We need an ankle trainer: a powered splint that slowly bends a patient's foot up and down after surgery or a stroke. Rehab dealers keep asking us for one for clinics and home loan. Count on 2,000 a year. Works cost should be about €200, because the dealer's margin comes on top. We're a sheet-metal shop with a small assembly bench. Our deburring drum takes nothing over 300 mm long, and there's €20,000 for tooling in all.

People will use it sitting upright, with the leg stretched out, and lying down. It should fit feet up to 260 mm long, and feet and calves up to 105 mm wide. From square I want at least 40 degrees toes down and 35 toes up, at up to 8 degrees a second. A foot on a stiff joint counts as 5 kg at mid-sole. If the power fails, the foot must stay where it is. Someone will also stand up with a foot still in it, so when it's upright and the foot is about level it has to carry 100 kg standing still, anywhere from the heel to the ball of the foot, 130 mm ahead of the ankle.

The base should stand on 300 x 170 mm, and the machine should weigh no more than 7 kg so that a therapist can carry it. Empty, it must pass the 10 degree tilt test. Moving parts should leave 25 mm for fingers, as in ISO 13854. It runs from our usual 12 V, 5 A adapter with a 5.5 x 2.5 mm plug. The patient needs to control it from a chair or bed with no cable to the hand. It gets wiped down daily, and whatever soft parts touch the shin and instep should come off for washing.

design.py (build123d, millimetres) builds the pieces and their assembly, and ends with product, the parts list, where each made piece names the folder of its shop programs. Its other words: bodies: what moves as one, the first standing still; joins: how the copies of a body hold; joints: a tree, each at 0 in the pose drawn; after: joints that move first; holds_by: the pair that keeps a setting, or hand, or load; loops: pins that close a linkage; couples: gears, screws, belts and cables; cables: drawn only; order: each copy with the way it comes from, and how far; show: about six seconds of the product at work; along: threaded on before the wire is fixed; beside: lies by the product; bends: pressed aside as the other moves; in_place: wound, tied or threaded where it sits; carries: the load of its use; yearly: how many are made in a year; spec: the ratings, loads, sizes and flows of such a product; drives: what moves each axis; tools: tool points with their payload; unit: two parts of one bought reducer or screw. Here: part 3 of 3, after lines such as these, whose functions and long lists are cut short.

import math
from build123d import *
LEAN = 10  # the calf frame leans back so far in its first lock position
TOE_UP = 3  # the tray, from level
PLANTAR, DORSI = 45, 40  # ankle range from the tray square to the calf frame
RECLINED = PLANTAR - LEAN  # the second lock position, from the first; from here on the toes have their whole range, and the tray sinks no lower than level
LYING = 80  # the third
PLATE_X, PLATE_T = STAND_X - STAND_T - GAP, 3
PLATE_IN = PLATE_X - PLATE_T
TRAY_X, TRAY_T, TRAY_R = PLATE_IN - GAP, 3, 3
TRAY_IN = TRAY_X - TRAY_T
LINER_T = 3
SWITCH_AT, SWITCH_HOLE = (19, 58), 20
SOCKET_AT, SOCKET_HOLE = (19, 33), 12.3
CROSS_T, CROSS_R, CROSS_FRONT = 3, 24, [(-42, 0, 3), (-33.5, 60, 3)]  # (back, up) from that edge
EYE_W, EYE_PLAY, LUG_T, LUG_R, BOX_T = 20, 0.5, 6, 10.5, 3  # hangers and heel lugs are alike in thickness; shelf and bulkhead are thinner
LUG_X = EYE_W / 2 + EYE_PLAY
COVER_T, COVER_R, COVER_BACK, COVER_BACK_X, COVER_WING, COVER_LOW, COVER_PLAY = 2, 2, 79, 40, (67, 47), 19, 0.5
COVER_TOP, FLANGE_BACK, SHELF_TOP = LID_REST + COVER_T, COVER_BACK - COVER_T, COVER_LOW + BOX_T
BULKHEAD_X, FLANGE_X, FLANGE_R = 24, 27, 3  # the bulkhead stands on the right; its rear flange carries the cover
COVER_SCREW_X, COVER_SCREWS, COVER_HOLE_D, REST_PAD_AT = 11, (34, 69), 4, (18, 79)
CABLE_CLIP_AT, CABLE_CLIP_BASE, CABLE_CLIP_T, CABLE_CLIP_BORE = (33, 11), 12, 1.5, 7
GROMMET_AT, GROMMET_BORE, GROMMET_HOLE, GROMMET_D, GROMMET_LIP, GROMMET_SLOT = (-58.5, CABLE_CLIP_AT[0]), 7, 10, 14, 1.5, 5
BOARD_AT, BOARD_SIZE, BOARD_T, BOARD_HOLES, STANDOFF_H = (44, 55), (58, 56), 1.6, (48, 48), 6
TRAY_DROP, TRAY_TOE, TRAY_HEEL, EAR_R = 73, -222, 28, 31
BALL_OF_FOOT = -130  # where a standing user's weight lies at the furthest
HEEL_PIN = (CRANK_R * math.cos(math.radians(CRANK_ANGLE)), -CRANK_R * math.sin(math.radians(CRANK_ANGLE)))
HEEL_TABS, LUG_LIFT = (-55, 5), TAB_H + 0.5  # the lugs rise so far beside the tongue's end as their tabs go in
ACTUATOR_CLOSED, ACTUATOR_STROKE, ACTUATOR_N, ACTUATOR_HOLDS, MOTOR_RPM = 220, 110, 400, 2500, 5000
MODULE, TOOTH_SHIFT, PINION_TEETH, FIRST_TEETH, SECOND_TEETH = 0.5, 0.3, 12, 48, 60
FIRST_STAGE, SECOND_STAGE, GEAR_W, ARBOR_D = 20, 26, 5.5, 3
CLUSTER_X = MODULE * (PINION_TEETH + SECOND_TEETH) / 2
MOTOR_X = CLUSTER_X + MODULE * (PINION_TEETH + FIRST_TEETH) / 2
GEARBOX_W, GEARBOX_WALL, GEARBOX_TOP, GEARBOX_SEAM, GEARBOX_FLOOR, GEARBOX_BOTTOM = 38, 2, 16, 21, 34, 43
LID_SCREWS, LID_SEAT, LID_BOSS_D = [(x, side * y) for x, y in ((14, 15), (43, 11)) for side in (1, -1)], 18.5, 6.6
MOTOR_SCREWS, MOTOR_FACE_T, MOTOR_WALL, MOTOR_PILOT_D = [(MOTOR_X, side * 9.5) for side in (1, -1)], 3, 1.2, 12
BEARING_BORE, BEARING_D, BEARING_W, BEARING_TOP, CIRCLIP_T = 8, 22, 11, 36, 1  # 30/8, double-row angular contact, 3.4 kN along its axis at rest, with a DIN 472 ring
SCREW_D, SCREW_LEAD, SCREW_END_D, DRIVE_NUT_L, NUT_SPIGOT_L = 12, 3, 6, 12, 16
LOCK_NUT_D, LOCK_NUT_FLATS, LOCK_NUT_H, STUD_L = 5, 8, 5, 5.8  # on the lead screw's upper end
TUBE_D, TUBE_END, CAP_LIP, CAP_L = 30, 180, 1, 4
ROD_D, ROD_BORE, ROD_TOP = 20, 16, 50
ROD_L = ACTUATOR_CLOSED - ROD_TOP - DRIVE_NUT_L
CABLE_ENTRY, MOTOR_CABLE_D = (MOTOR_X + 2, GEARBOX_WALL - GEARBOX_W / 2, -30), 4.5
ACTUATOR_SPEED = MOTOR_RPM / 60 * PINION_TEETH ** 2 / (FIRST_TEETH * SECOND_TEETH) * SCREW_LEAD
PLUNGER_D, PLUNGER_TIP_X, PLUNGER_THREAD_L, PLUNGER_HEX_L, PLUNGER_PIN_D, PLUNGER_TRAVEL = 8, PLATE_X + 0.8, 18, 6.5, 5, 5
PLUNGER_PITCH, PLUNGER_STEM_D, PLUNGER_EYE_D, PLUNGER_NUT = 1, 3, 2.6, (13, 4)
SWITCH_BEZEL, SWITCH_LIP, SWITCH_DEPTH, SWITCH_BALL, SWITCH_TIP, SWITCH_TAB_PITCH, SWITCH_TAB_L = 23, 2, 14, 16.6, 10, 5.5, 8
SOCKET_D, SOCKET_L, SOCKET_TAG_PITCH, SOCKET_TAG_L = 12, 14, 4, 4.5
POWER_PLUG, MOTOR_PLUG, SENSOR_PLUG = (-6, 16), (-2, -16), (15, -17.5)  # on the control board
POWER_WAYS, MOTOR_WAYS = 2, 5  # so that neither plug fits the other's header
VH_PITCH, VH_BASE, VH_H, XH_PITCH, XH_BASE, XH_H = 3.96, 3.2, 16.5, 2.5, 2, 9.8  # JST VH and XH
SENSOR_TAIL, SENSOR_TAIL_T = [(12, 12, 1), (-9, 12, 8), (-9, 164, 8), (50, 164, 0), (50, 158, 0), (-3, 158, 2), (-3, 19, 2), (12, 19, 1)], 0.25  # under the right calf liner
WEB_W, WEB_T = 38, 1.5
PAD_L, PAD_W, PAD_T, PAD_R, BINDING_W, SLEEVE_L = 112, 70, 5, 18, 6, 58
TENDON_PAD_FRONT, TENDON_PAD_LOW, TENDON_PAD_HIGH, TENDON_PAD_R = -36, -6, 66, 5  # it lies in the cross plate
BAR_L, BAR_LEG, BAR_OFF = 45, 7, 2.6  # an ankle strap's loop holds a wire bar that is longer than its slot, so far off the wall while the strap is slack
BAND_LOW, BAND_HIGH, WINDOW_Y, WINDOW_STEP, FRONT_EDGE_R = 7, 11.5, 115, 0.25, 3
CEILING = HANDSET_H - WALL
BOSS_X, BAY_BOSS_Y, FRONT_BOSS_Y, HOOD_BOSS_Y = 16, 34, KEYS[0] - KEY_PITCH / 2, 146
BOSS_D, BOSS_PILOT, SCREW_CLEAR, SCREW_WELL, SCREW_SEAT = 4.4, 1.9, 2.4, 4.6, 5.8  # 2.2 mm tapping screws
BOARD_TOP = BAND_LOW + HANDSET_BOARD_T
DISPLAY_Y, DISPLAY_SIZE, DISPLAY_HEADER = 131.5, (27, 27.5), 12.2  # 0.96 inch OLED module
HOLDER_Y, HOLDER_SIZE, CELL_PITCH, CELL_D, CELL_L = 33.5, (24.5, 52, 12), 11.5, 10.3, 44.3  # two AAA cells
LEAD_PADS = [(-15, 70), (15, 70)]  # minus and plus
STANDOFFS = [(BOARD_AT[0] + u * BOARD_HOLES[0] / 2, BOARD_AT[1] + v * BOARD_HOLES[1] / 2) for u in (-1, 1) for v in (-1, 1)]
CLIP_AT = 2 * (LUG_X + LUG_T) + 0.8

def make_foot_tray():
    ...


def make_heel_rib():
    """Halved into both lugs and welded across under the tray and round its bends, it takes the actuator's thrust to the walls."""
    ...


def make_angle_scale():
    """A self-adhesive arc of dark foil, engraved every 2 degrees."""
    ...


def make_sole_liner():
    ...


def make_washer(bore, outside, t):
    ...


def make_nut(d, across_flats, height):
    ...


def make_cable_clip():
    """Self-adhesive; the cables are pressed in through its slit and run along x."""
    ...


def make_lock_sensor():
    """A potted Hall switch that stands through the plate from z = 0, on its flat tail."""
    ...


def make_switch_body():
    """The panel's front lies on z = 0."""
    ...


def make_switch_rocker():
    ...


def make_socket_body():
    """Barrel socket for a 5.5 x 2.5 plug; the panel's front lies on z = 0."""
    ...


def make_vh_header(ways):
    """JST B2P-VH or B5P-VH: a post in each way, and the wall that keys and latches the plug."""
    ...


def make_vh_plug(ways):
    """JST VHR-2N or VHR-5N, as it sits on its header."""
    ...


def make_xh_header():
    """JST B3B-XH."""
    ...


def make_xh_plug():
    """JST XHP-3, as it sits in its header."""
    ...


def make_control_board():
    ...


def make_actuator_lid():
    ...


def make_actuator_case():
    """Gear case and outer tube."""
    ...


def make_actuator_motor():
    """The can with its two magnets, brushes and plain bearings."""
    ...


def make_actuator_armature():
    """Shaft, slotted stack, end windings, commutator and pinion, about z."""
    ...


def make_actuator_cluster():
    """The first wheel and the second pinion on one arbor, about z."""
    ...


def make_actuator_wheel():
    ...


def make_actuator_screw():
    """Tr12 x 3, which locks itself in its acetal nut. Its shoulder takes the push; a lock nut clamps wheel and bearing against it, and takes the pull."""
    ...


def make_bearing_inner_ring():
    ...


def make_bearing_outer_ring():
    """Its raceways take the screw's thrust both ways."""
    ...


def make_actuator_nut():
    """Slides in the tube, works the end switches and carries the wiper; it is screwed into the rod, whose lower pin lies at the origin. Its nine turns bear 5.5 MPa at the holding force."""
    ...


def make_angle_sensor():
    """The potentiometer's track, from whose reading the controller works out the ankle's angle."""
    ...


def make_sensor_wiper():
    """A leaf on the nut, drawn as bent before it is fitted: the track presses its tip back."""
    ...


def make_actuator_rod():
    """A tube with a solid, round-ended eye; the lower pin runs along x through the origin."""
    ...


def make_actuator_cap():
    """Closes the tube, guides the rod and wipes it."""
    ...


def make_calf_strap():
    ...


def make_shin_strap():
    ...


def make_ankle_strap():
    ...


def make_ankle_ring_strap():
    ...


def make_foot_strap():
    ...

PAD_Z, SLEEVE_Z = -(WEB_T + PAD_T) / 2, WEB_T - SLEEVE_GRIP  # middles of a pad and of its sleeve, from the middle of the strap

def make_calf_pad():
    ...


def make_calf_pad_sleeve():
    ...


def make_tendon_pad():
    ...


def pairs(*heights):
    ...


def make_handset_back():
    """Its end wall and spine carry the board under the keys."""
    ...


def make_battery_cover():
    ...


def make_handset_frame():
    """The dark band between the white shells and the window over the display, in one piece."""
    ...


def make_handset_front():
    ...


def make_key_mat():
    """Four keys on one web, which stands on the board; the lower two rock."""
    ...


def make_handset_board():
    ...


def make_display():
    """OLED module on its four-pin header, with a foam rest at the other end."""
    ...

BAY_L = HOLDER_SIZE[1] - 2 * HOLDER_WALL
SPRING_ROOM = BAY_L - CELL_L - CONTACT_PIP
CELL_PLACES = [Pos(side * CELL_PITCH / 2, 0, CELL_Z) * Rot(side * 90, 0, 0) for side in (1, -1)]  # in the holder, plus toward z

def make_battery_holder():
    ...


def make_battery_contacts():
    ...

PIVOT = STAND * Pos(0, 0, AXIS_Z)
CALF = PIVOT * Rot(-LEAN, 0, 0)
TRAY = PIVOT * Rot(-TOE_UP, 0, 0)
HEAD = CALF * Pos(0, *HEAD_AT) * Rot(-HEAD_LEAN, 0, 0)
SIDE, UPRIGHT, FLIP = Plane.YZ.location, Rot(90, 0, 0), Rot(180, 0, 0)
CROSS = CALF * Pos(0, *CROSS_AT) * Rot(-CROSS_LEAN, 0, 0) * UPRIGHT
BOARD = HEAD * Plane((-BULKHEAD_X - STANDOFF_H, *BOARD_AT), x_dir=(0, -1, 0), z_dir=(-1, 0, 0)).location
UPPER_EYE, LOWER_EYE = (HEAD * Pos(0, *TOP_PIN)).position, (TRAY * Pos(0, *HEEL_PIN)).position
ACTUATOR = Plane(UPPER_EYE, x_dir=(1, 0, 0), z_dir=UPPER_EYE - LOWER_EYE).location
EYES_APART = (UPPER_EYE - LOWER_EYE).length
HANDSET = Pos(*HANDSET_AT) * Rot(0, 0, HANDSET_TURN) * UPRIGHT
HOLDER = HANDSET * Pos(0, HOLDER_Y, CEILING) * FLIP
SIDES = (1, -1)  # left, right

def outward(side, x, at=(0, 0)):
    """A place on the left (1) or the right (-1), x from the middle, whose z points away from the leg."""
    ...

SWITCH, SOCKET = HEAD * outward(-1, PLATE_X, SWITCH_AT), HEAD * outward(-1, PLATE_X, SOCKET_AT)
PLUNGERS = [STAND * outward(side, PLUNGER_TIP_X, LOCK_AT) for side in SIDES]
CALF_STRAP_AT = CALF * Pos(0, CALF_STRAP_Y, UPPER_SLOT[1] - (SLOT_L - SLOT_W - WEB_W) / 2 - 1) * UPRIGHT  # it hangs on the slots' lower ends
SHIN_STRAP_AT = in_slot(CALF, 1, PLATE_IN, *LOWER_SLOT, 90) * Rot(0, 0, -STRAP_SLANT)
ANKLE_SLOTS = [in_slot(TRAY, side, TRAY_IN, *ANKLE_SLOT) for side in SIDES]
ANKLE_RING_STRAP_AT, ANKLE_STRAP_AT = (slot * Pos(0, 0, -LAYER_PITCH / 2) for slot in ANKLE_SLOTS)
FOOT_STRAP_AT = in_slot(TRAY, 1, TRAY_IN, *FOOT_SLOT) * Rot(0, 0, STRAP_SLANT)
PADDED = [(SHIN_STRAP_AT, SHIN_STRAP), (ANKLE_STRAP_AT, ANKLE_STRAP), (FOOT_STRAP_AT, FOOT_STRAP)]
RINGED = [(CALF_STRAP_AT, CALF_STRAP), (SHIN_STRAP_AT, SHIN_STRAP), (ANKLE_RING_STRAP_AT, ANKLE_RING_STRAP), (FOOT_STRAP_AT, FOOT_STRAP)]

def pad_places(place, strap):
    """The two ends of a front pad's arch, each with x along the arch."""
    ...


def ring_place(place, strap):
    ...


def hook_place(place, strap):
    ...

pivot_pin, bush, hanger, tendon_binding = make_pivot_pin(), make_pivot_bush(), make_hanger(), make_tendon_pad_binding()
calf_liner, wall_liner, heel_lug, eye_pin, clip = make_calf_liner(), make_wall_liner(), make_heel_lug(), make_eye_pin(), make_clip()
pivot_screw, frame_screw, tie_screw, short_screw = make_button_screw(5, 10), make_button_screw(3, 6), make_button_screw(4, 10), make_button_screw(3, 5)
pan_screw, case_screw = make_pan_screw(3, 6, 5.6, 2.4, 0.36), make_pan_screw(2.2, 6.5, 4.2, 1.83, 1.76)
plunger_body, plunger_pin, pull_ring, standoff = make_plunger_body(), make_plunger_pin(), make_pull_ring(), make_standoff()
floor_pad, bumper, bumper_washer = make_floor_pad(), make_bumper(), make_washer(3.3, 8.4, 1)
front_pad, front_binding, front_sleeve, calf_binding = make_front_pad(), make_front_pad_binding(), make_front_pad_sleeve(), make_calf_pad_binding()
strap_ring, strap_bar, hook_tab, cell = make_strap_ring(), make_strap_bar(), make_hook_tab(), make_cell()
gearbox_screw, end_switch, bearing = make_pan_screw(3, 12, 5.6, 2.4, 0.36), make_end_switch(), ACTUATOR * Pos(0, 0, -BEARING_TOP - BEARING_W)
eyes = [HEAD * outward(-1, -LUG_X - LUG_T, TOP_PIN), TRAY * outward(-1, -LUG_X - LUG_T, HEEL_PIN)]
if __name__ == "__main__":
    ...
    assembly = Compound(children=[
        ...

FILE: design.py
        *[HEAD * Pos(side * COVER_SCREW_X, COVER_BACK, up) * Rot(-90, 0, 0) * short_screw for side in SIDES for up in COVER_SCREWS],  # Cover screw
        *[HEAD * Pos(side * REST_PAD_AT[0], COVER_BACK, REST_PAD_AT[1]) * UPRIGHT * floor_pad for side in SIDES],  # Rest pad
        HEAD * outward(1, -PLATE_IN, CABLE_CLIP_AT) * make_cable_clip(),  # Cable clip-1

        TRAY * make_foot_tray(),  # Foot tray-1
        *[TRAY * Pos(x, 0, 0) * SIDE * heel_lug for x in (LUG_X, -LUG_X - LUG_T)],  # Heel lug
        TRAY * Pos(0, TRAY_HEEL, -TRAY_DROP) * UPRIGHT * make_heel_rib(),  # Heel rib-1
        TRAY * Pos(0, 0, TRAY_T + LINER_T / 2 - TRAY_DROP) * Rot(0, 0, 90) * make_sole_liner(),  # Sole liner-1
        *[TRAY * Pos(x, 0, 0) * SIDE * wall_liner for x in (TRAY_IN - LINER_T, -TRAY_IN)],  # Wall liner
        TRAY * Plane((-TRAY_X, 0, 0), x_dir=(0, -1, 0), z_dir=(-1, 0, 0)).location * make_angle_scale(),  # Angle scale-1

        ACTUATOR * make_actuator_case(),  # Actuator case-1
        ACTUATOR * make_actuator_lid(),  # Actuator lid-1
        *[ACTUATOR * Pos(x, y, -depth) * gearbox_screw for places, depth in ((LID_SCREWS, LID_SEAT), (MOTOR_SCREWS, GEARBOX_FLOOR)) for x, y in places],  # Actuator case screw
        ACTUATOR * make_actuator_motor(),  # Actuator motor-1
        ACTUATOR * Pos(MOTOR_X, 0) * make_actuator_armature(),  # Actuator armature-1
        ACTUATOR * Pos(CLUSTER_X, 0) * make_actuator_cluster(),  # Actuator cluster gear-1
        ACTUATOR * make_actuator_wheel(),  # Actuator output gear-1
        ACTUATOR * make_actuator_screw(),  # Actuator lead screw-1
        ACTUATOR * Pos(0, 0, -SECOND_STAGE) * make_nut(LOCK_NUT_D, LOCK_NUT_FLATS, LOCK_NUT_H),  # Actuator lock nut-1
        bearing * make_bearing_inner_ring(),  # Actuator bearing inner ring-1
        bearing * make_bearing_outer_ring(),  # Actuator bearing outer ring-1
        bearing * Pos(0, 0, -CIRCLIP_T) * make_washer(BEARING_D - 3, BEARING_D + 1, CIRCLIP_T),  # Actuator circlip-1
        *[ACTUATOR * place * end_switch for place in (Pos(0, 0, -ROD_TOP), Pos(0, 0, -ROD_TOP - DRIVE_NUT_L - ACTUATOR_STROKE) * FLIP)],  # Actuator end switch
        ACTUATOR * make_actuator_cap(),  # Actuator cap-1
        ACTUATOR * Pos(0, 0, -EYES_APART) * make_actuator_nut(),  # Actuator nut-1
        ACTUATOR * Pos(0, 0, -EYES_APART) * make_actuator_rod(),  # Actuator rod-1
        ACTUATOR * make_angle_sensor(),  # Angle sensor-1
        ACTUATOR * Pos(0, 0, -EYES_APART) * make_sensor_wiper(),  # Sensor wiper-1
        *[place * eye_pin for place in eyes],  # Eye pin
        *[place * Pos(0, 0, CLIP_AT + 0.02) * Rot(0, 0, 90) * clip for place in eyes],  # Eye clip

        CALF * Pos(-PLATE_IN, 0, 0) * SIDE * make_lock_sensor(),  # Lock sensor-1
        SWITCH * Rot(0, 0, 90) * make_switch_body(),  # Switch body-1
        SWITCH * Rot(0, 0, 90) * make_switch_rocker(),  # Switch rocker-1
        SOCKET * make_socket_body(),  # Power socket-1
        SOCKET * Pos(0, 0, -PLATE_T) * FLIP * make_nut(SOCKET_D, 14, 4.3),  # Socket nut-1
        *[HEAD * outward(-1, BULKHEAD_X, at) * standoff for at in STANDOFFS],  # Standoff
        BOARD * make_control_board(),  # Control board-1
        *[HEAD * outward(-1, BULKHEAD_X + STANDOFF_H + BOARD_T, at) * short_screw for at in STANDOFFS],  # Board screw
        BOARD * Pos(*POWER_PLUG, BOARD_T) * make_vh_header(POWER_WAYS),  # VH header-1
        BOARD * Pos(*POWER_PLUG, BOARD_T) * make_vh_plug(POWER_WAYS),  # VH plug-1
        BOARD * Pos(*MOTOR_PLUG, BOARD_T) * make_vh_header(MOTOR_WAYS),  # Motor header-1
        BOARD * Pos(*MOTOR_PLUG, BOARD_T) * make_vh_plug(MOTOR_WAYS),  # Motor plug-1
        BOARD * Pos(*SENSOR_PLUG, BOARD_T) * make_xh_header(),  # Sensor header-1
        BOARD * Pos(*SENSOR_PLUG, BOARD_T) * make_xh_plug(),  # Sensor plug-1

        CALF_STRAP_AT * make_calf_strap(),  # Calf strap-1
        SHIN_STRAP_AT * make_shin_strap(),  # Shin strap-1
        ANKLE_STRAP_AT * make_ankle_strap(),  # Ankle strap-1
        ANKLE_RING_STRAP_AT * make_ankle_ring_strap(),  # Ankle ring strap-1
        FOOT_STRAP_AT * make_foot_strap(),  # Foot strap-1
        *[ring_place(*strap) * strap_ring for strap in RINGED],  # Strap ring
        *[slot * Pos(-TRAY_T - BAR_OFF, 0, 0) * Rot(0, 90, 0) * strap_bar for slot in ANKLE_SLOTS],  # Strap bar
        *[hook_place(*strap) * hook_tab for strap in RINGED[:1] + PADDED],  # Hook tab
        CALF_STRAP_AT * Pos(0, 0, PAD_Z) * make_calf_pad(),  # Calf pad-1
        *[CALF_STRAP_AT * Rot(0, 0, turn) * calf_binding for turn in (0, 180)],  # Calf pad binding
        CALF_STRAP_AT * Pos(0, 0, SLEEVE_Z) * make_calf_pad_sleeve(),  # Calf pad sleeve-1
        *[pad_places(*strap)[0] * Pos(0, 0, PAD_Z) * front_pad for strap in PADDED],  # Front pad
        *[place * front_binding for strap in PADDED for place in pad_places(*strap)],  # Front pad binding
        *[pad_places(*strap)[0] * Pos(0, 0, SLEEVE_Z) * front_sleeve for strap in PADDED],  # Front pad sleeve
        CROSS * Pos(0, 0, CROSS_T + PAD_T / 2) * make_tendon_pad(),  # Tendon pad-1
        *[CROSS * Pos(0, up, CROSS_T + PAD_T + WEB_T / 2) * tendon_binding for up in (TENDON_PAD_LOW + BINDING_W / 2, TENDON_PAD_HIGH - BINDING_W / 2)],  # Tendon pad binding

        HANDSET * make_handset_front(),  # Handset front-1
        HANDSET * make_handset_frame(),  # Handset frame-1
        HANDSET * make_handset_back(),  # Handset back-1
        HANDSET * make_battery_cover(),  # Battery cover-1
        HANDSET * make_key_mat(),  # Key mat-1
        HANDSET * Pos(0, 0, BAND_LOW) * make_handset_board(),  # Handset board-1
        HANDSET * Pos(0, DISPLAY_Y, BOARD_TOP) * make_display(),  # Display-1
        HOLDER * make_battery_holder(),  # Battery holder-1
        HOLDER * make_battery_contacts(),  # Battery contacts-1
        *[HOLDER * place * Pos(0, 0, SPRING_ROOM - BAY_L / 2) * cell for place in CELL_PLACES],  # Cell
        *[HANDSET * Pos(x, y, SCREW_SEAT) * FLIP * case_screw for x, y in pairs(FRONT_BOSS_Y, HOOD_BOSS_Y, BAY_BOSS_Y)],  # Handset screw
    ])


def point(place, x=0, y=0, z=0):
    return [round(v, 3) for v in (place * Pos(x, y, z)).position]


def heading(place, x=0, y=0, z=0):
    return [round(v, 4) for v in ((place * Pos(x, y, z)).position - place.position).normalized()]


def via(body, place, at, way):
    """A point of a cable."""
    return [body, point(place, *at), heading(place, *way)]


def on_head_at(x, back, up, way):
    return via("calf frame", HEAD, (x, back, up), way)


def plug_pin(plug, x, height):
    return via("calf frame", BOARD, (plug[0] + x, plug[1], BOARD_T + height), DOWN)


def lead(d, colour, *through):
    return {"d": d, "finish": f"{colour} plastic", "through": list(through)}


def copies(name, *numbers):
    return [f"{name}-{n}" for n in numbers]


def put(names, way, travel):
    return {"put": names if isinstance(names, list) else [names], "from": way, "travel": travel}


def made(folder, material, finish, **more):
    return {"folder": folder, "material": material, "finish": finish, **more}


def bought(name, material, finish, grams, **more):
    return {"bought": name, "material": material, "finish": finish, "grams": grams, **more}


def thread(male, d, pitch, start, end, at=(0, 0)):
    return {"male": male, "d": d, "pitch": pitch, "from": [*at, start], "to": [*at, end]}


def reach(angle):
    """The distance between the actuator's eyes with the toes raised by angle."""
    return (UPPER_EYE - (TRAY * Rot(-angle, 0, 0) * Pos(0, *HEEL_PIN)).position).length


def lever(angle):
    """The actuator's lever about the ankle, in mm."""
    return (reach(angle + 0.5) - reach(angle - 0.5)) / math.radians(1)


LEFT, RIGHT, BACK, UP, DOWN = [1, 0, 0], [-1, 0, 0], [0, 1, 0], [0, 0, 1], [0, 0, -1]
HEAD_BACK, HEAD_FRONT, TRAY_UP = heading(HEAD, y=1), heading(HEAD, y=-1), heading(TRAY, z=1)
KEYS_SIDE, BACK_SIDE = heading(HANDSET, z=1), heading(HANDSET, z=-1)
ANKLE_RANGE = [LEAN - TOE_UP - PLANTAR, LEAN - TOE_UP + DORSI]
LEAST_LEVER = min(lever(angle) for angle in ANKLE_RANGE)
STANDING_N, STANDING_AT = 981, point(TRAY, 0, BALL_OF_FOOT, TRAY_T - TRAY_DROP)
STANDING_THRUST = round(STANDING_N * -STANDING_AT[1] / lever(0))  # what the actuator then holds, without power
PINS_OUT = {"left lock pin": PLUNGER_TRAVEL, "right lock pin": PLUNGER_TRAVEL}
PINS_IN = {name: 0 for name in PINS_OUT}
SHEET, CRANK_PLATE, LIGHT_SHEET = "mild steel S235", "structural steel S355", "aluminium 5052-H32"  # the top of the calf frame is light, so that the trainer stands when reclined
WHITE, BLUE, BLACK, WHITE_PLASTIC = "#e9e5e6 paint", "#1c5fb4 foam", "#17171a fabric", "#e4e0e5 plastic"
ACTUATOR_NAME = f"electric linear actuator 12 V 2.5 A, {ACTUATOR_N} N, holds {ACTUATOR_HOLDS} N, {ACTUATOR_SPEED:g} mm/s, stroke {ACTUATOR_STROKE}, spur gearbox, self-locking lead screw, end switches, 10 kOhm potentiometer"
ACTUATOR_BODIES = {
    "actuator": ["Actuator case-1", "Actuator lid-1", "Actuator motor-1", "Actuator bearing outer ring-1", "Actuator circlip-1", "Actuator cap-1",
                 *copies("Actuator case screw", *range(1, 7)), *copies("Actuator end switch", 1, 2), "Angle sensor-1"],
    "armature": ["Actuator armature-1"],
    "cluster gear": ["Actuator cluster gear-1"],
    "lead screw": ["Actuator lead screw-1", "Actuator output gear-1", "Actuator lock nut-1", "Actuator bearing inner ring-1"],
    "rod": ["Actuator rod-1", "Actuator nut-1", "Sensor wiper-1"],
}
PLUNGER_NAME = "spring index plunger with pull ring M8 x 1, hardened pin 5, travel 5, with rest position, stainless"
BUMPER_NAME = "tapered rubber bumper 15 x 10 with moulded-in steel washer, for an M3 screw"
SWITCH_NAME = "lit round rocker switch, hole 20, panel 3 mm, green 12 V lamp, 16 A 12 V"
SOCKET_NAME = "DC barrel socket, metal, panel 5.5 x 2.5, M12, 24 V 5 A"
HOLDER_NAME = "battery holder 2 x AAA side by side, open, 52 long, with wire leads, 3 V"
SHIN_PAD, ANKLE_PAD, INSTEP_PAD = ([f"Front pad-{k}", *copies("Front pad binding", 2 * k - 1, 2 * k), f"Front pad sleeve-{k}"] for k in (1, 2, 3))
UPPER_PAD = ["Calf pad-1", *copies("Calf pad binding", 1, 2), "Calf pad sleeve-1"]
STRAP_PADS = {"Calf strap-1": UPPER_PAD, "Shin strap-1": SHIN_PAD, "Ankle strap-1": ANKLE_PAD, "Foot strap-1": INSTEP_PAD}
HANGERS = ["Left hanger-1", "Right hanger-1"]
TENDON_BINDINGS = copies("Tendon pad binding", 1, 2)
RING_STRAPS = ["Calf strap-1", "Shin strap-1", "Ankle ring strap-1", "Foot strap-1"]
BAR_STRAPS = ["Ankle ring strap-1", "Ankle strap-1"]
TAB_X, TAG_X, SLEEVE_TAG = SWITCH_DEPTH + SWITCH_TAB_L - PLATE_X, SOCKET_L + SOCKET_TAG_L - PLATE_X, SOCKET_AT[0] - SOCKET_TAG_PITCH

product = {
    "name": "Ankle CPM rehabilitation trainer",
    "yearly": 2000,
    "pieces": {
        "Stand": made("stand", SHEET, WHITE),
        "Left calf plate": made("left_calf_plate", SHEET, WHITE),
        "Right calf plate": made("right_calf_plate", SHEET, WHITE),
        "Calf support": made("calf_support", LIGHT_SHEET, WHITE),
        "Cross plate": made("cross_plate", LIGHT_SHEET, WHITE),
        "Left hanger": made("hanger", LIGHT_SHEET, WHITE),
        "Right hanger": made("hanger", LIGHT_SHEET, WHITE),
        "Shelf": made("shelf", LIGHT_SHEET, WHITE),
        "Bulkhead": made("bulkhead", LIGHT_SHEET, WHITE),
        "Rear cover": made("rear_cover", "ABS", WHITE_PLASTIC),
        "Foot tray": made("foot_tray", SHEET, WHITE),
        "Heel lug": made("heel_lug", CRANK_PLATE, WHITE),
        "Heel rib": made("heel_rib", CRANK_PLATE, WHITE),
        "Angle scale": made("angle_scale", "PET", "#2a2a2e plastic"),
        "Pivot bush": made("pivot_bush", "phosphor bronze", "bronze"),
        "Pivot pin": made("pivot_pin", "stainless steel 303", "stainless steel"),
        "Eye pin": made("eye_pin", "stainless steel 303", "stainless steel"),
        "Tie bar": made("tie_bar", "aluminium 6061-T6", "aluminium"),
        "Calf liner": made("calf_liner", "foam", BLUE),
        "Support liner": made("support_liner", "foam", BLUE),
        "Sole liner": made("sole_liner", "foam", BLUE),
        "Wall liner": made("wall_liner", "foam", BLUE),
        "Calf strap": made("calf_strap", "fabric", BLACK),
        "Shin strap": made("shin_strap", "fabric", BLACK),
        "Ankle strap": made("ankle_strap", "fabric", BLACK),
        "Ankle ring strap": made("ankle_ring_strap", "fabric", BLACK),
        "Foot strap": made("foot_strap", "fabric", BLACK),
        "Hook tab": made("hook_tab", "fabric", BLACK),
        "Calf pad": made("calf_pad", "fabric", BLACK),
        "Calf pad binding": made("calf_pad_binding", "fabric", BLACK),
        "Calf pad sleeve": made("calf_pad_sleeve", "fabric", BLACK),
        "Front pad": made("front_pad", "fabric", BLACK),
        "Front pad binding": made("front_pad_binding", "fabric", BLACK),
        "Front pad sleeve": made("front_pad_sleeve", "fabric", BLACK),
        "Tendon pad": made("tendon_pad", "fabric", BLACK),
        "Tendon pad binding": made("tendon_pad_binding", "fabric", BLACK),
        "Strap ring": made("strap_ring", "stainless steel 304", "stainless steel"),
        "Strap bar": made("strap_bar", "stainless steel 304", "stainless steel"),
        "Control board": made("control_board", "FR4", "green"),
        "Handset board": made("handset_board", "FR4", "green"),
        "Handset front": made("handset_front", "ABS", WHITE_PLASTIC),
        "Handset back": made("handset_back", "ABS", WHITE_PLASTIC),
        "Battery cover": made("battery_cover", "ABS", WHITE_PLASTIC),
        "Handset frame": made("handset_frame", "PC", "#07070a smoked plastic"),
        "Key mat": made("key_mat", "silicone", WHITE_PLASTIC),
        "Actuator case": bought(ACTUATOR_NAME, "aluminium", "aluminium", 180, threads=[thread(False, 3, 0.5, -GEARBOX_SEAM, -GEARBOX_SEAM - 10, at) for at in LID_SCREWS]),
        "Actuator lid": bought(ACTUATOR_NAME, "aluminium", "aluminium", 46),
        "Actuator case screw": bought(ACTUATOR_NAME, "steel", "zinc steel", 0.9, threads=[thread(True, 3, 0.5, 0, -12)]),
        "Actuator motor": bought(ACTUATOR_NAME, "steel", "zinc steel", 230, threads=[thread(False, 3, 0.5, -GEARBOX_BOTTOM, -GEARBOX_BOTTOM - MOTOR_FACE_T, at) for at in MOTOR_SCREWS]),
        "Actuator armature": bought(ACTUATOR_NAME, "steel", "copper", 172),
        "Actuator cluster gear": bought(ACTUATOR_NAME, "sintered steel", "steel", 19),
        "Actuator output gear": bought(ACTUATOR_NAME, "sintered steel", "steel", 27),
        "Actuator lead screw": bought(ACTUATOR_NAME, "steel C45", "steel", 97, threads=[thread(True, LOCK_NUT_D, 0.8, STUD_L - SECOND_STAGE, -SECOND_STAGE)]),
        "Actuator lock nut": bought(ACTUATOR_NAME, "steel", "zinc steel", 1.3, threads=[thread(False, LOCK_NUT_D, 0.8, 0, LOCK_NUT_H)]),
        "Actuator bearing inner ring": bought(ACTUATOR_NAME, "bearing steel 100Cr6", "steel", 10),
        "Actuator bearing outer ring": bought(ACTUATOR_NAME, "bearing steel 100Cr6", "steel", 10),
        "Actuator circlip": bought(ACTUATOR_NAME, "spring steel", "blackened steel", 0.8),
        "Actuator end switch": bought(ACTUATOR_NAME, "PA6", "black plastic", 0.7),
        "Actuator cap": bought(ACTUATOR_NAME, "PA6", "black plastic", 3),
        "Actuator nut": bought(ACTUATOR_NAME, "acetal (POM)", "white plastic", 6, threads=[thread(True, ROD_BORE, 1, ROD_L, ROD_L - NUT_SPIGOT_L)]),
        "Actuator rod": bought(ACTUATOR_NAME, "aluminium", "aluminium", 62, threads=[thread(False, ROD_BORE, 1, ROD_L, ROD_L - NUT_SPIGOT_L - 2)]),
        "Angle sensor": bought(ACTUATOR_NAME, "PET", "#2a2a2e plastic", 0.5),
        "Sensor wiper": bought(ACTUATOR_NAME, "stainless spring steel 301", "stainless steel", 0.06, flexible=True),
        "Plunger body": bought(PLUNGER_NAME, "stainless steel 303", "stainless steel", 7.5, threads=[thread(True, PLUNGER_D, PLUNGER_PITCH, 0, PLUNGER_THREAD_L)]),
        "Plunger pin": bought(PLUNGER_NAME, "stainless steel 420", "stainless steel", 3.3),
        "Pull ring": bought(PLUNGER_NAME, "stainless steel 304", "stainless steel", 0.6),
        "Plunger nut": {"bought": "ISO4035 M8x1", "finish": "stainless steel"},
        "Pivot washer": bought("large washer M5, 5.3 x 18 x 1.5, stainless", "stainless steel 304", "stainless steel", 2.7),
        "Pivot shim": bought("shim ring 14 x 20 x 1, stainless, DIN 988", "stainless steel 304", "stainless steel", 1.3),
        "Pivot screw": {"bought": "ISO7380 M5x10", "finish": "stainless steel"},
        "Frame screw": {"bought": "ISO7380 M3x6", "finish": "stainless steel"},
        "Tie screw": {"bought": "ISO7380 M4x10", "finish": "stainless steel"},
        "Bumper screw": {"bought": "ISO7045 M3x6"},
        "Board screw": {"bought": "ISO7380 M3x5", "finish": "stainless steel"},
        "Cover screw": {"bought": "ISO7380 M3x5", "finish": "stainless steel"},
        "Handset screw": {"bought": "TAPPING 2.2x6.5"},
        "Eye clip": {"bought": "DIN6799 6"},
        "Floor pad": {"bought": "FOOT 8x1.5"},
        "Rest pad": {"bought": "FOOT 8x1.5"},  # the calf frame lies on these in its last position
        "Cable clip": bought("self-adhesive nylon cable clip, base 12 x 12, for a bundle of 7", "PA6", "white plastic", 0.5),
        "Grommet": bought("slit rubber grommet, bore 7, hole 10, panel 3", "rubber", "black rubber", 0.5),
        "Bumper": bought(BUMPER_NAME, "rubber", "black rubber", 1.53),
        "Bumper washer": bought(BUMPER_NAME, "zinc steel", "zinc steel", 0.37),
        "Lock sensor": bought("unipolar Hall switch 3.3 V, open drain, potted 6 x 2.75, on a self-adhesive flat tail with three-core lead", "PET", "#2a2a2e plastic", 1),
        "Lock magnet": {"bought": "MAGNET 5x1"},
        "Switch body": bought(SWITCH_NAME, "PA6", "black plastic", 4.6),
        "Switch rocker": bought(SWITCH_NAME, "PC", "#0c7a3c plastic", 1.6),
        "Power socket": bought(SOCKET_NAME, "brass", "nickel", 8, threads=[thread(True, SOCKET_D, 1, -SOCKET_L, 0)]),
        "Socket nut": bought("panel nut M12 x 1, 14 across flats", "brass", "nickel", 2, threads=[thread(False, SOCKET_D, 1, 0, 4.3)]),
        "Standoff": bought("male-female hexagon standoff M3 x 6 + 3, 5.5 across flats, brass", "brass", "brass", 1.25, threads=[thread(True, 3, 0.5, 0, -BOX_T), thread(False, 3, 0.5, STANDOFF_H, 1.5)]),
        "VH header": bought("header JST B2P-VH, 10 A", "PA6", "white plastic", 0.6),
        "VH plug": bought("plug JST VHR-2N, 10 A", "PA6", "white plastic", 0.9),
        "Motor header": bought("header JST B5P-VH, 10 A", "PA6", "white plastic", 1.5),
        "Motor plug": bought("plug JST VHR-5N, 10 A", "PA6", "white plastic", 2.2),
        "Sensor header": bought("header JST B3B-XH, 3 A", "PA6", "white plastic", 0.4),
        "Sensor plug": bought("plug JST XHP-3, 3 A", "PA6", "white plastic", 0.4),
        "Display": bought("OLED display module 0.96 inch, 128 x 64, I2C, 3 V 0.06 W", "glass", "#10131c plastic", 3.5),
        "Battery holder": bought(HOLDER_NAME, "ABS", "black plastic", 4.4),

        "Battery contacts": bought(HOLDER_NAME, "spring steel", "nickel", 1, flexible=True),
        "Cell": {"bought": "CELL AAA"},
    },
    "bodies": {
        "stand": ["Stand-1"],
        "calf frame": ["Left calf plate-1", "Right calf plate-1", "Calf support-1", "Support liner-1", "Cross plate-1", "Tie bar-1", "Rear cover-1", "Eye pin-1", "Eye clip-1",
                       *copies("Calf liner", 1, 2), *HANGERS, *copies("Tie screw", 1, 2), *copies("Frame screw", *range(1, 9)), *copies("Pivot bush", 1, 2),
                       *copies("Cover screw", 1, 2, 3, 4), *copies("Rest pad", 1, 2), "Cable clip-1", "Shelf-1", "Bulkhead-1", "Grommet-1",
                       "Lock sensor-1", "Switch body-1", "Power socket-1", "Socket nut-1", "Control board-1", "Sensor header-1", "Sensor plug-1",
                       *copies("Standoff", 1, 2, 3, 4), *copies("Board screw", 1, 2, 3, 4), "VH header-1", "VH plug-1", "Motor header-1", "Motor plug-1",
                       "Calf strap-1", "Shin strap-1", *UPPER_PAD, *SHIN_PAD, *copies("Strap ring", 1, 2), *copies("Hook tab", 1, 2), "Tendon pad-1", *TENDON_BINDINGS],
        "tray": ["Foot tray-1", "Heel rib-1", "Sole liner-1", "Angle scale-1", "Eye pin-2", "Eye clip-2", *copies("Heel lug", 1, 2), *copies("Wall liner", 1, 2), *copies("Pivot bush", 3, 4),
                 "Ankle strap-1", "Ankle ring strap-1", "Foot strap-1", *ANKLE_PAD, *INSTEP_PAD, *copies("Strap ring", 3, 4), *copies("Strap bar", 1, 2), *copies("Hook tab", 3, 4)],
        **ACTUATOR_BODIES,
        "left pin": ["Plunger pin-1", "Pull ring-1"],
        "right pin": ["Plunger pin-2", "Pull ring-2"],
        "rocker": ["Switch rocker-1"],
    },
    "joins": [
        *[[pad, "Stand-1", "glue"] for pad in copies("Floor pad", 1, 2, 3, 4)],
        ["Pivot bush-1", "Left calf plate-1", "press"], ["Pivot bush-2", "Right calf plate-1", "press"],
        ["Pivot bush-3", "Foot tray-1", "press"], ["Pivot bush-4", "Foot tray-1", "press"],
        *[[plate, "Calf support-1", "weld"] for plate in (*HANGERS, "Shelf-1", "Bulkhead-1")],  # TIG fillets of 2 mm; on the tray they are 3 mm, and run all round the halving joints
        *[[plate, "Shelf-1", "weld"] for plate in (*HANGERS, "Bulkhead-1")], ["Grommet-1", "Shelf-1", "press"],
        *[[plate, "Foot tray-1", "weld"] for plate in ("Heel rib-1", *copies("Heel lug", 1, 2))], *[[lug, "Heel rib-1", "weld"] for lug in copies("Heel lug", 1, 2)],
        *[[pad, "Rear cover-1", "glue"] for pad in copies("Rest pad", 1, 2)], ["Cable clip-1", "Right calf plate-1", "glue"],
        ["Calf liner-1", "Left calf plate-1", "glue"], ["Calf liner-2", "Right calf plate-1", "glue"], ["Support liner-1", "Calf support-1", "glue"],
        *[[liner, "Foot tray-1", "glue"] for liner in ("Sole liner-1", "Wall liner-1", "Wall liner-2", "Angle scale-1")],
        *[[part, "Actuator case-1", "press"] for part in ("Actuator cap-1", *copies("Actuator end switch", 1, 2))],
        *[[magnet, "Stand-1", "glue"] for magnet in copies("Lock magnet", 1, 2)], ["Lock sensor-1", "Right calf plate-1", "glue"], ["Switch body-1", "Right calf plate-1", "snap"],
        *[[header, "Control board-1", "solder"] for header in ("VH header-1", "Motor header-1", "Sensor header-1")],
        ["VH plug-1", "VH header-1", "press"], ["Motor plug-1", "Motor header-1", "press"], ["Sensor plug-1", "Sensor header-1", "press"],  # plugged in and latched
        ["Tendon pad-1", "Cross plate-1", "glue"], *[[binding, "Tendon pad-1", "sew"] for binding in TENDON_BINDINGS],
        *[[binding, other, "sew"] for pad, *bindings, sleeve in STRAP_PADS.values() for binding in bindings for other in (pad, sleeve)],
        *[[f"Hook tab-{k}", strap, "sew"] for k, strap in enumerate(STRAP_PADS, 1)],
        *[[pad[-1], strap, "tie"] for strap, pad in STRAP_PADS.items()],  # sleeve and pad lie tight round the strap, and slide on it by hand
        *[[strap, f"Strap ring-{k}", "tie"] for k, strap in enumerate(RING_STRAPS, 1)],  # each ring hangs in a sewn loop, and can swing there
        *[[strap, f"Strap bar-{k}", "tie"] for k, strap in enumerate(BAR_STRAPS, 1)],  # each ankle strap's box-stitched loop lies round its bar
        ["Display-1", "Handset board-1", "solder"], ["Battery holder-1", "Handset front-1", "glue"],
    ],
    "joints": [
        {"name": "left lock pin", "type": "slide", "on": "stand", "moves": "left pin", "at": point(PLUNGERS[0]), "axis": LEFT, "range": [0, PLUNGER_TRAVEL]},
        {"name": "right lock pin", "type": "slide", "on": "stand", "moves": "right pin", "at": point(PLUNGERS[1]), "axis": RIGHT, "range": [0, PLUNGER_TRAVEL]},
        {"name": "recline", "type": "hinge", "on": "stand", "moves": "calf frame", "at": point(PIVOT), "axis": RIGHT, "range": [0, LYING],
         "after": PINS_OUT, "holds_by": ["Plunger pin-1", "Left calf plate-1"]},  # the right pin holds its plate likewise
        # The whole range is open only while the lock sensor stands at a magnet. Anywhere else a comparator stops the toes at UPRIGHT_DOWN, whatever the controller does and however the stand lies.
        # The pins are out only while the frame is being reclined
        {"name": "ankle", "type": "hinge", "on": "calf frame", "moves": "tray", "at": point(PIVOT), "axis": RIGHT, "range": ANKLE_RANGE, "after": {**PINS_OUT, "recline": RECLINED}},
        {"name": "actuator swing", "type": "hinge", "on": "calf frame", "moves": "actuator", "at": point(ACTUATOR), "axis": RIGHT, "range": [-1, 7]},
        {"name": "stroke", "type": "slide", "on": "actuator", "moves": "rod", "at": point(ACTUATOR, z=-TUBE_END), "axis": heading(ACTUATOR, z=-1),
         "range": [round(ACTUATOR_CLOSED + out - EYES_APART, 2) for out in (0, ACTUATOR_STROKE)]},
        *[{"name": body, "type": "hinge", "on": "actuator", "moves": body, "at": point(ACTUATOR, x, 0, -GEARBOX_FLOOR), "axis": heading(ACTUATOR, z=1)}
          for body, x in (("lead screw", 0), ("cluster gear", CLUSTER_X), ("armature", MOTOR_X))],
        {"name": "power switch", "type": "hinge", "on": "calf frame", "moves": "rocker", "at": point(SWITCH), "axis": heading(SWITCH, y=-1), "range": [0, 2 * SWITCH_TIP],
         "holds_by": ["Switch rocker-1", "Switch body-1"]},
    ],
    "loops": [{"between": ["rod", "tray"], "at": point(TRAY, 0, *HEEL_PIN), "axis": RIGHT}],
    "couples": [
        {"follows": "lead screw", "drive": "stroke", "ratio": 360 / SCREW_LEAD, "between": ["Actuator lead screw-1", "Actuator nut-1"], "unit": True},
        {"follows": "cluster gear", "drive": "lead screw", "ratio": -SECOND_TEETH / PINION_TEETH, "between": ["Actuator cluster gear-1", "Actuator output gear-1"]},
        {"follows": "armature", "drive": "cluster gear", "ratio": -FIRST_TEETH / PINION_TEETH, "between": ["Actuator armature-1", "Actuator cluster gear-1"]},
    ],
    "bends": [["Sensor wiper-1", "Angle sensor-1"]],
    "drives": [{"joint": "ankle", "by": ["Actuator case-1", "Actuator rod-1"], "rated": round(ACTUATOR_N * LEAST_LEVER / 1000), "peak": round(ACTUATOR_N * lever(0) / 1000),
                "speed": round(math.degrees(ACTUATOR_SPEED / lever(0))), "brake": True}],  # it has no brake: its lead screw locks itself
    "tools": [{"on": "Foot tray-1", "at": point(TRAY, 0, TRAY_TOE / 2, TRAY_T + LINER_T - TRAY_DROP), "payload_kg": 5}],  # what the drive moves: a foot and a stiff joint's pull, estimated
    "carries": [{"on": ["Foot tray-1"], "newtons": STANDING_N}],  # standing still: the lead screw and both lock pins hold the tray where it stopped
    "beside": ["Handset front-1", "Handset frame-1"],
    # Rails. 12 V, 5 A from the adapter at the barrel socket; its plus runs through the green switch, which so stops the drive, to the power plug and the board's 3.5 A fuse.
    #   3.3 V, 0.1 A from the board's regulator: controller, radio, buzzer, current limit, lock and angle sensors. Handset: 3 V, 0.04 A from two AAA cells, fused and guarded against reversal.
    # Motor, 12 V 2.5 A: MOSFET bridge, 12 A, through the five-way motor plug and two cores of the black cable, 5 x 0.34 mm2. The end switches lie in series inside the actuator.
    #   At 2.5 A in the motor a comparator clears a latch, which holds the bridge off until the next drive pulse, and for good if a drive pin sticks high; the controller reads latch and shunt.
    # Angle sensor, inside the actuator: an analogue input and the second comparator, through the black cable's other three cores.
    # Lock sensor: an analogue input and that comparator's threshold, through the sensor plug and the grey three-core cable; a broken core reads as upright.
    # Switch lamp: 12 V, returned to the socket's sleeve. There is no brake coil or fan.
    "cables": [
        lead(1.6, "red", on_head_at(TAG_X, *SOCKET_AT, LEFT), on_head_at(-40, SOCKET_AT[0], 43, UP), on_head_at(TAB_X, SWITCH_AT[0], SWITCH_AT[1] - SWITCH_TAB_PITCH, RIGHT)),
        lead(1.6, "red", on_head_at(TAB_X, *SWITCH_AT, LEFT), on_head_at(-41, 26, 58, BACK), on_head_at(-55, 45, 64, [0, 1, 1]), plug_pin(POWER_PLUG, -VH_PITCH / 2, VH_H)),
        lead(1.6, "black", on_head_at(TAG_X, SLEEVE_TAG, SOCKET_AT[1], LEFT), on_head_at(-37, 19, 41, [0, 0.8, 1]), on_head_at(-52, 35, 52, [-0.8, 0.4, 1]),
             on_head_at(-56, 41, 67, [0, 0.6, 1]), plug_pin(POWER_PLUG, VH_PITCH / 2, VH_H)),
        lead(1.2, "black", on_head_at(TAG_X, SLEEVE_TAG, SOCKET_AT[1], LEFT), on_head_at(-39, 11, 48, UP), on_head_at(TAB_X, SWITCH_AT[0], SWITCH_AT[1] + SWITCH_TAB_PITCH, RIGHT)),
        lead(MOTOR_CABLE_D, "black", via("actuator", ACTUATOR, CABLE_ENTRY, [0.1, -1, 0]), on_head_at(46, 14, 42, [0.3, 0, -1]), on_head_at(50, 20, -8, [0, -0.2, -1]), on_head_at(20, 18, -33, [-1, 0, -0.1]),
             on_head_at(-38, 25, -18, [-0.8, 0.2, 0.5]), on_head_at(-60, CABLE_CLIP_AT[0] + 1, CABLE_CLIP_AT[1], [0.1, 0, 1]),
             on_head_at(GROMMET_AT[0] - 0.5, GROMMET_AT[1] + 1, SHELF_TOP, [-0.1, 0.2, 1]), on_head_at(-60, 43, 34, [0.55, 1.3, 1]), plug_pin(MOTOR_PLUG, 0, VH_H)),
        lead(2.4, "grey", via("calf frame", CALF, (1.5 - PLATE_IN, SENSOR_TAIL[3][0], SENSOR_TAIL[3][1] - 3), BACK), on_head_at(-60.5, CABLE_CLIP_AT[0] - 2, CABLE_CLIP_AT[1], [0.2, 0, 1]),
             on_head_at(GROMMET_AT[0] + 0.5, GROMMET_AT[1] - 2, SHELF_TOP, [0.2, 0, 1]), plug_pin(SENSOR_PLUG, 0, XH_H)),
        *[lead(1, colour, via("stand", HANDSET, (0.7 * x, HOLDER_Y + HOLDER_SIZE[1] / 2, CEILING - 2.5), [x / 30, 1, 0]), via("stand", HANDSET, (x, y - 5, CEILING - 2.2), BACK),
               via("stand", HANDSET, (x, y, BOARD_TOP), DOWN)) for (x, y), colour in zip(LEAD_PADS, ("black", "red"))],
    ],
    "order": [  # Pivot, frame and tie screws are set with threadlocker, and the bushes are greased.
        put("Stand-1", UP, 0),
        put(copies("Floor pad", 1, 2, 3, 4), DOWN, 10),
        put(["Bumper-1", "Bumper washer-1"], UP, 50), put(["Bumper-2", "Bumper washer-2"], UP, 50), put(copies("Bumper screw", 1, 2), UP, 50),
        put(copies("Lock magnet", 1, 2), LEFT, 10),  # by a template in the pivot hole, their south poles inward
        {"group": "crank", "steps": [{"put": ["Heel rib-1"]}, put(copies("Heel lug", 1, 2), heading(TRAY, z=-1), 20)]},
        {"group": "tray", "steps": [
            {"put": ["Foot tray-1"]}, {"put": ["@crank"], "path": [point(Rot(-TOE_UP, 0, 0), 0, *move) for move in ((0, -LUG_LIFT), (40, -70))]},
            put("Pivot bush-3", LEFT, 10), put("Pivot bush-4", RIGHT, 10), put("Angle scale-1", RIGHT, 10),
            put("Wall liner-1", RIGHT, 20), put("Wall liner-2", LEFT, 20), put("Sole liner-1", TRAY_UP, 110)]},
        {"group": "left plate", "steps": [{"put": ["Left calf plate-1"]}, put("Pivot bush-1", LEFT, 10), put("Calf liner-1", RIGHT, 10)]},
        {"group": "right plate", "steps": [
            {"put": ["Right calf plate-1"]}, put("Pivot bush-2", RIGHT, 10), put("Lock sensor-1", LEFT, 10), put("Calf liner-2", LEFT, 10),
            put(["Switch body-1", "Switch rocker-1"], RIGHT, 30), put("Power socket-1", RIGHT, 25), put("Socket nut-1", LEFT, 25), put("Cable clip-1", LEFT, 10)]},
        {"group": "board", "steps": [{"put": ["Control board-1"]}, put(["VH header-1", "Motor header-1", "Sensor header-1"], RIGHT, 10)]},
        {"group": "tendon pad", "steps": [{"put": ["Tendon pad-1"]}, put(TENDON_BINDINGS, heading(CROSS, z=1), 40)]},
        {"group": "calf frame", "steps": [
            {"put": ["Calf support-1"]}, put(HANGERS, HEAD_BACK, 20), put("Shelf-1", HEAD_BACK, 50), put("Bulkhead-1", HEAD_BACK, 85),
            put("Support liner-1", HEAD_FRONT, 70), put("Tie bar-1", LEFT, 135), put("Grommet-1", heading(HEAD, z=-1), 10),
            put([part for parts in ACTUATOR_BODIES.values() for part in parts], heading(HEAD, z=-1), 115), put("Eye pin-1", LEFT, 40), put("Eye clip-1", HEAD_FRONT, 12),
            put(copies("Standoff", 1, 2, 3, 4), RIGHT, 15), put("@board", RIGHT, 20), put(copies("Board screw", 1, 2, 3, 4), RIGHT, 15),
            put("@right plate", RIGHT, 40), put(copies("Frame screw", 5, 6), RIGHT, 15), put("Cross plate-1", LEFT, 20), put(copies("Frame screw", 7, 8), RIGHT, 15),
            put("@left plate", LEFT, 20), put(copies("Frame screw", 1, 2, 3, 4), LEFT, 15),
            put("Tie screw-1", LEFT, 20), put("Tie screw-2", RIGHT, 20), put(["VH plug-1", "Motor plug-1", "Sensor plug-1"], RIGHT, 10),
            put("Rear cover-1", HEAD_BACK, 100), put(copies("Cover screw", 1, 2, 3, 4), HEAD_BACK, 15), put(copies("Rest pad", 1, 2), HEAD_BACK, 10),
            put("@tendon pad", heading(CROSS, z=1), 80)]},
        put("@tray", UP, 140), put("@calf frame", UP, 130),  # a jig holds both on the axis until the pins are in
        *[{"group": f"pivot {k}", "steps": [{"put": [f"Pivot pin-{k}"]}, put(f"Pivot shim-{k}", way, 20)]} for k, way in ((1, LEFT), (2, RIGHT))],
        put("@pivot 1", RIGHT, 20), put("@pivot 2", LEFT, 20), put("Pivot washer-1", LEFT, 10), put("Pivot washer-2", RIGHT, 10), put("Pivot screw-1", LEFT, 20), put("Pivot screw-2", RIGHT, 20),
        put("Eye pin-2", LEFT, 40), put("Eye clip-2", heading(TRAY, y=-1), 12),
        put("Plunger nut-1", LEFT, 10), put("Plunger nut-2", RIGHT, 10),
        put(["Plunger body-1", "Plunger pin-1", "Pull ring-1"], LEFT, 20), put(["Plunger body-2", "Plunger pin-2", "Pull ring-2"], RIGHT, 20),
        # Straps and pads are sewn on the bench. Each strap goes tail first through its slots and its pad, and comes out the same way; rings and bars are hooked in last, the bars through the cheeks' windows.
        *[{"group": f"strap {k}", "steps": [{"put": [strap]}, {"put": [f"Hook tab-{k}"], "in_place": "threaded"}]} for k, strap in enumerate(STRAP_PADS, 1)],
        *[{"group": f"pad {k}", "steps": [{"put": [pad]}, *[{"put": [layer], "in_place": "threaded"} for layer in layers]]} for k, (pad, *layers) in enumerate(STRAP_PADS.values(), 1)],
        *[{"put": [f"@{kind} {k}"], "in_place": "threaded"} for k in (1, 2, 3, 4) for kind in ("strap", "pad")],
        {"put": ["Ankle ring strap-1"], "in_place": "threaded"},
        *[{"put": [f"Strap ring-{k}"], "along": strap} for k, strap in enumerate(RING_STRAPS, 1)],
        *[{"put": [f"Strap bar-{k}"], "along": strap} for k, strap in enumerate(BAR_STRAPS, 1)],
        {"group": "handset board", "steps": [{"put": ["Handset board-1"]}, put("Display-1", KEYS_SIDE, 10)]},
        {"group": "handset", "steps": [
            {"put": ["Handset front-1"]}, put("Key mat-1", BACK_SIDE, 15), put("Handset frame-1", BACK_SIDE, 15), put("@handset board", BACK_SIDE, 15),
            put(["Battery holder-1", "Battery contacts-1"], BACK_SIDE, 15), put("Handset back-1", BACK_SIDE, 15), put(copies("Handset screw", 1, 2, 3, 4), BACK_SIDE, 15),
            put(copies("Cell", 1, 2), BACK_SIDE, 15), put("Battery cover-1", BACK_SIDE, 15), put(copies("Handset screw", 5, 6), BACK_SIDE, 15)]},
        put("@handset", UP, 30),
    ],
    "show": [
        {"move": PINS_OUT, "seconds": 0.4}, {"move": {"recline": RECLINED}, "seconds": 1}, {"move": {**PINS_IN, "power switch": 2 * SWITCH_TIP}, "seconds": 0.4},
        *[{"move": {"recline": RECLINED, "ankle": angle}, "seconds": seconds} for angle, seconds in ((ANKLE_RANGE[0], 1), (ANKLE_RANGE[1], 1.6), (ANKLE_RANGE[0], 1.6), (0, 0.8))],
    ],
    "spec": {"size": [None, None, 400], "grams": 6200, "volts": 12, "watts": 60, "loads": [
        {"on": "Foot tray-1", "newtons": STANDING_N, "way": DOWN, "at": STANDING_AT},
        {"on": "Eye pin-1", "newtons": STANDING_THRUST, "way": heading(ACTUATOR, z=1), "at": point(ACTUATOR)},
        {"on": "Eye pin-2", "newtons": STANDING_THRUST, "way": heading(ACTUATOR, z=-1), "at": point(TRAY, 0, *HEEL_PIN)},
        {"joint": "ankle", "newton_metres": round(STANDING_THRUST * lever(0) / 1000)}]},
}
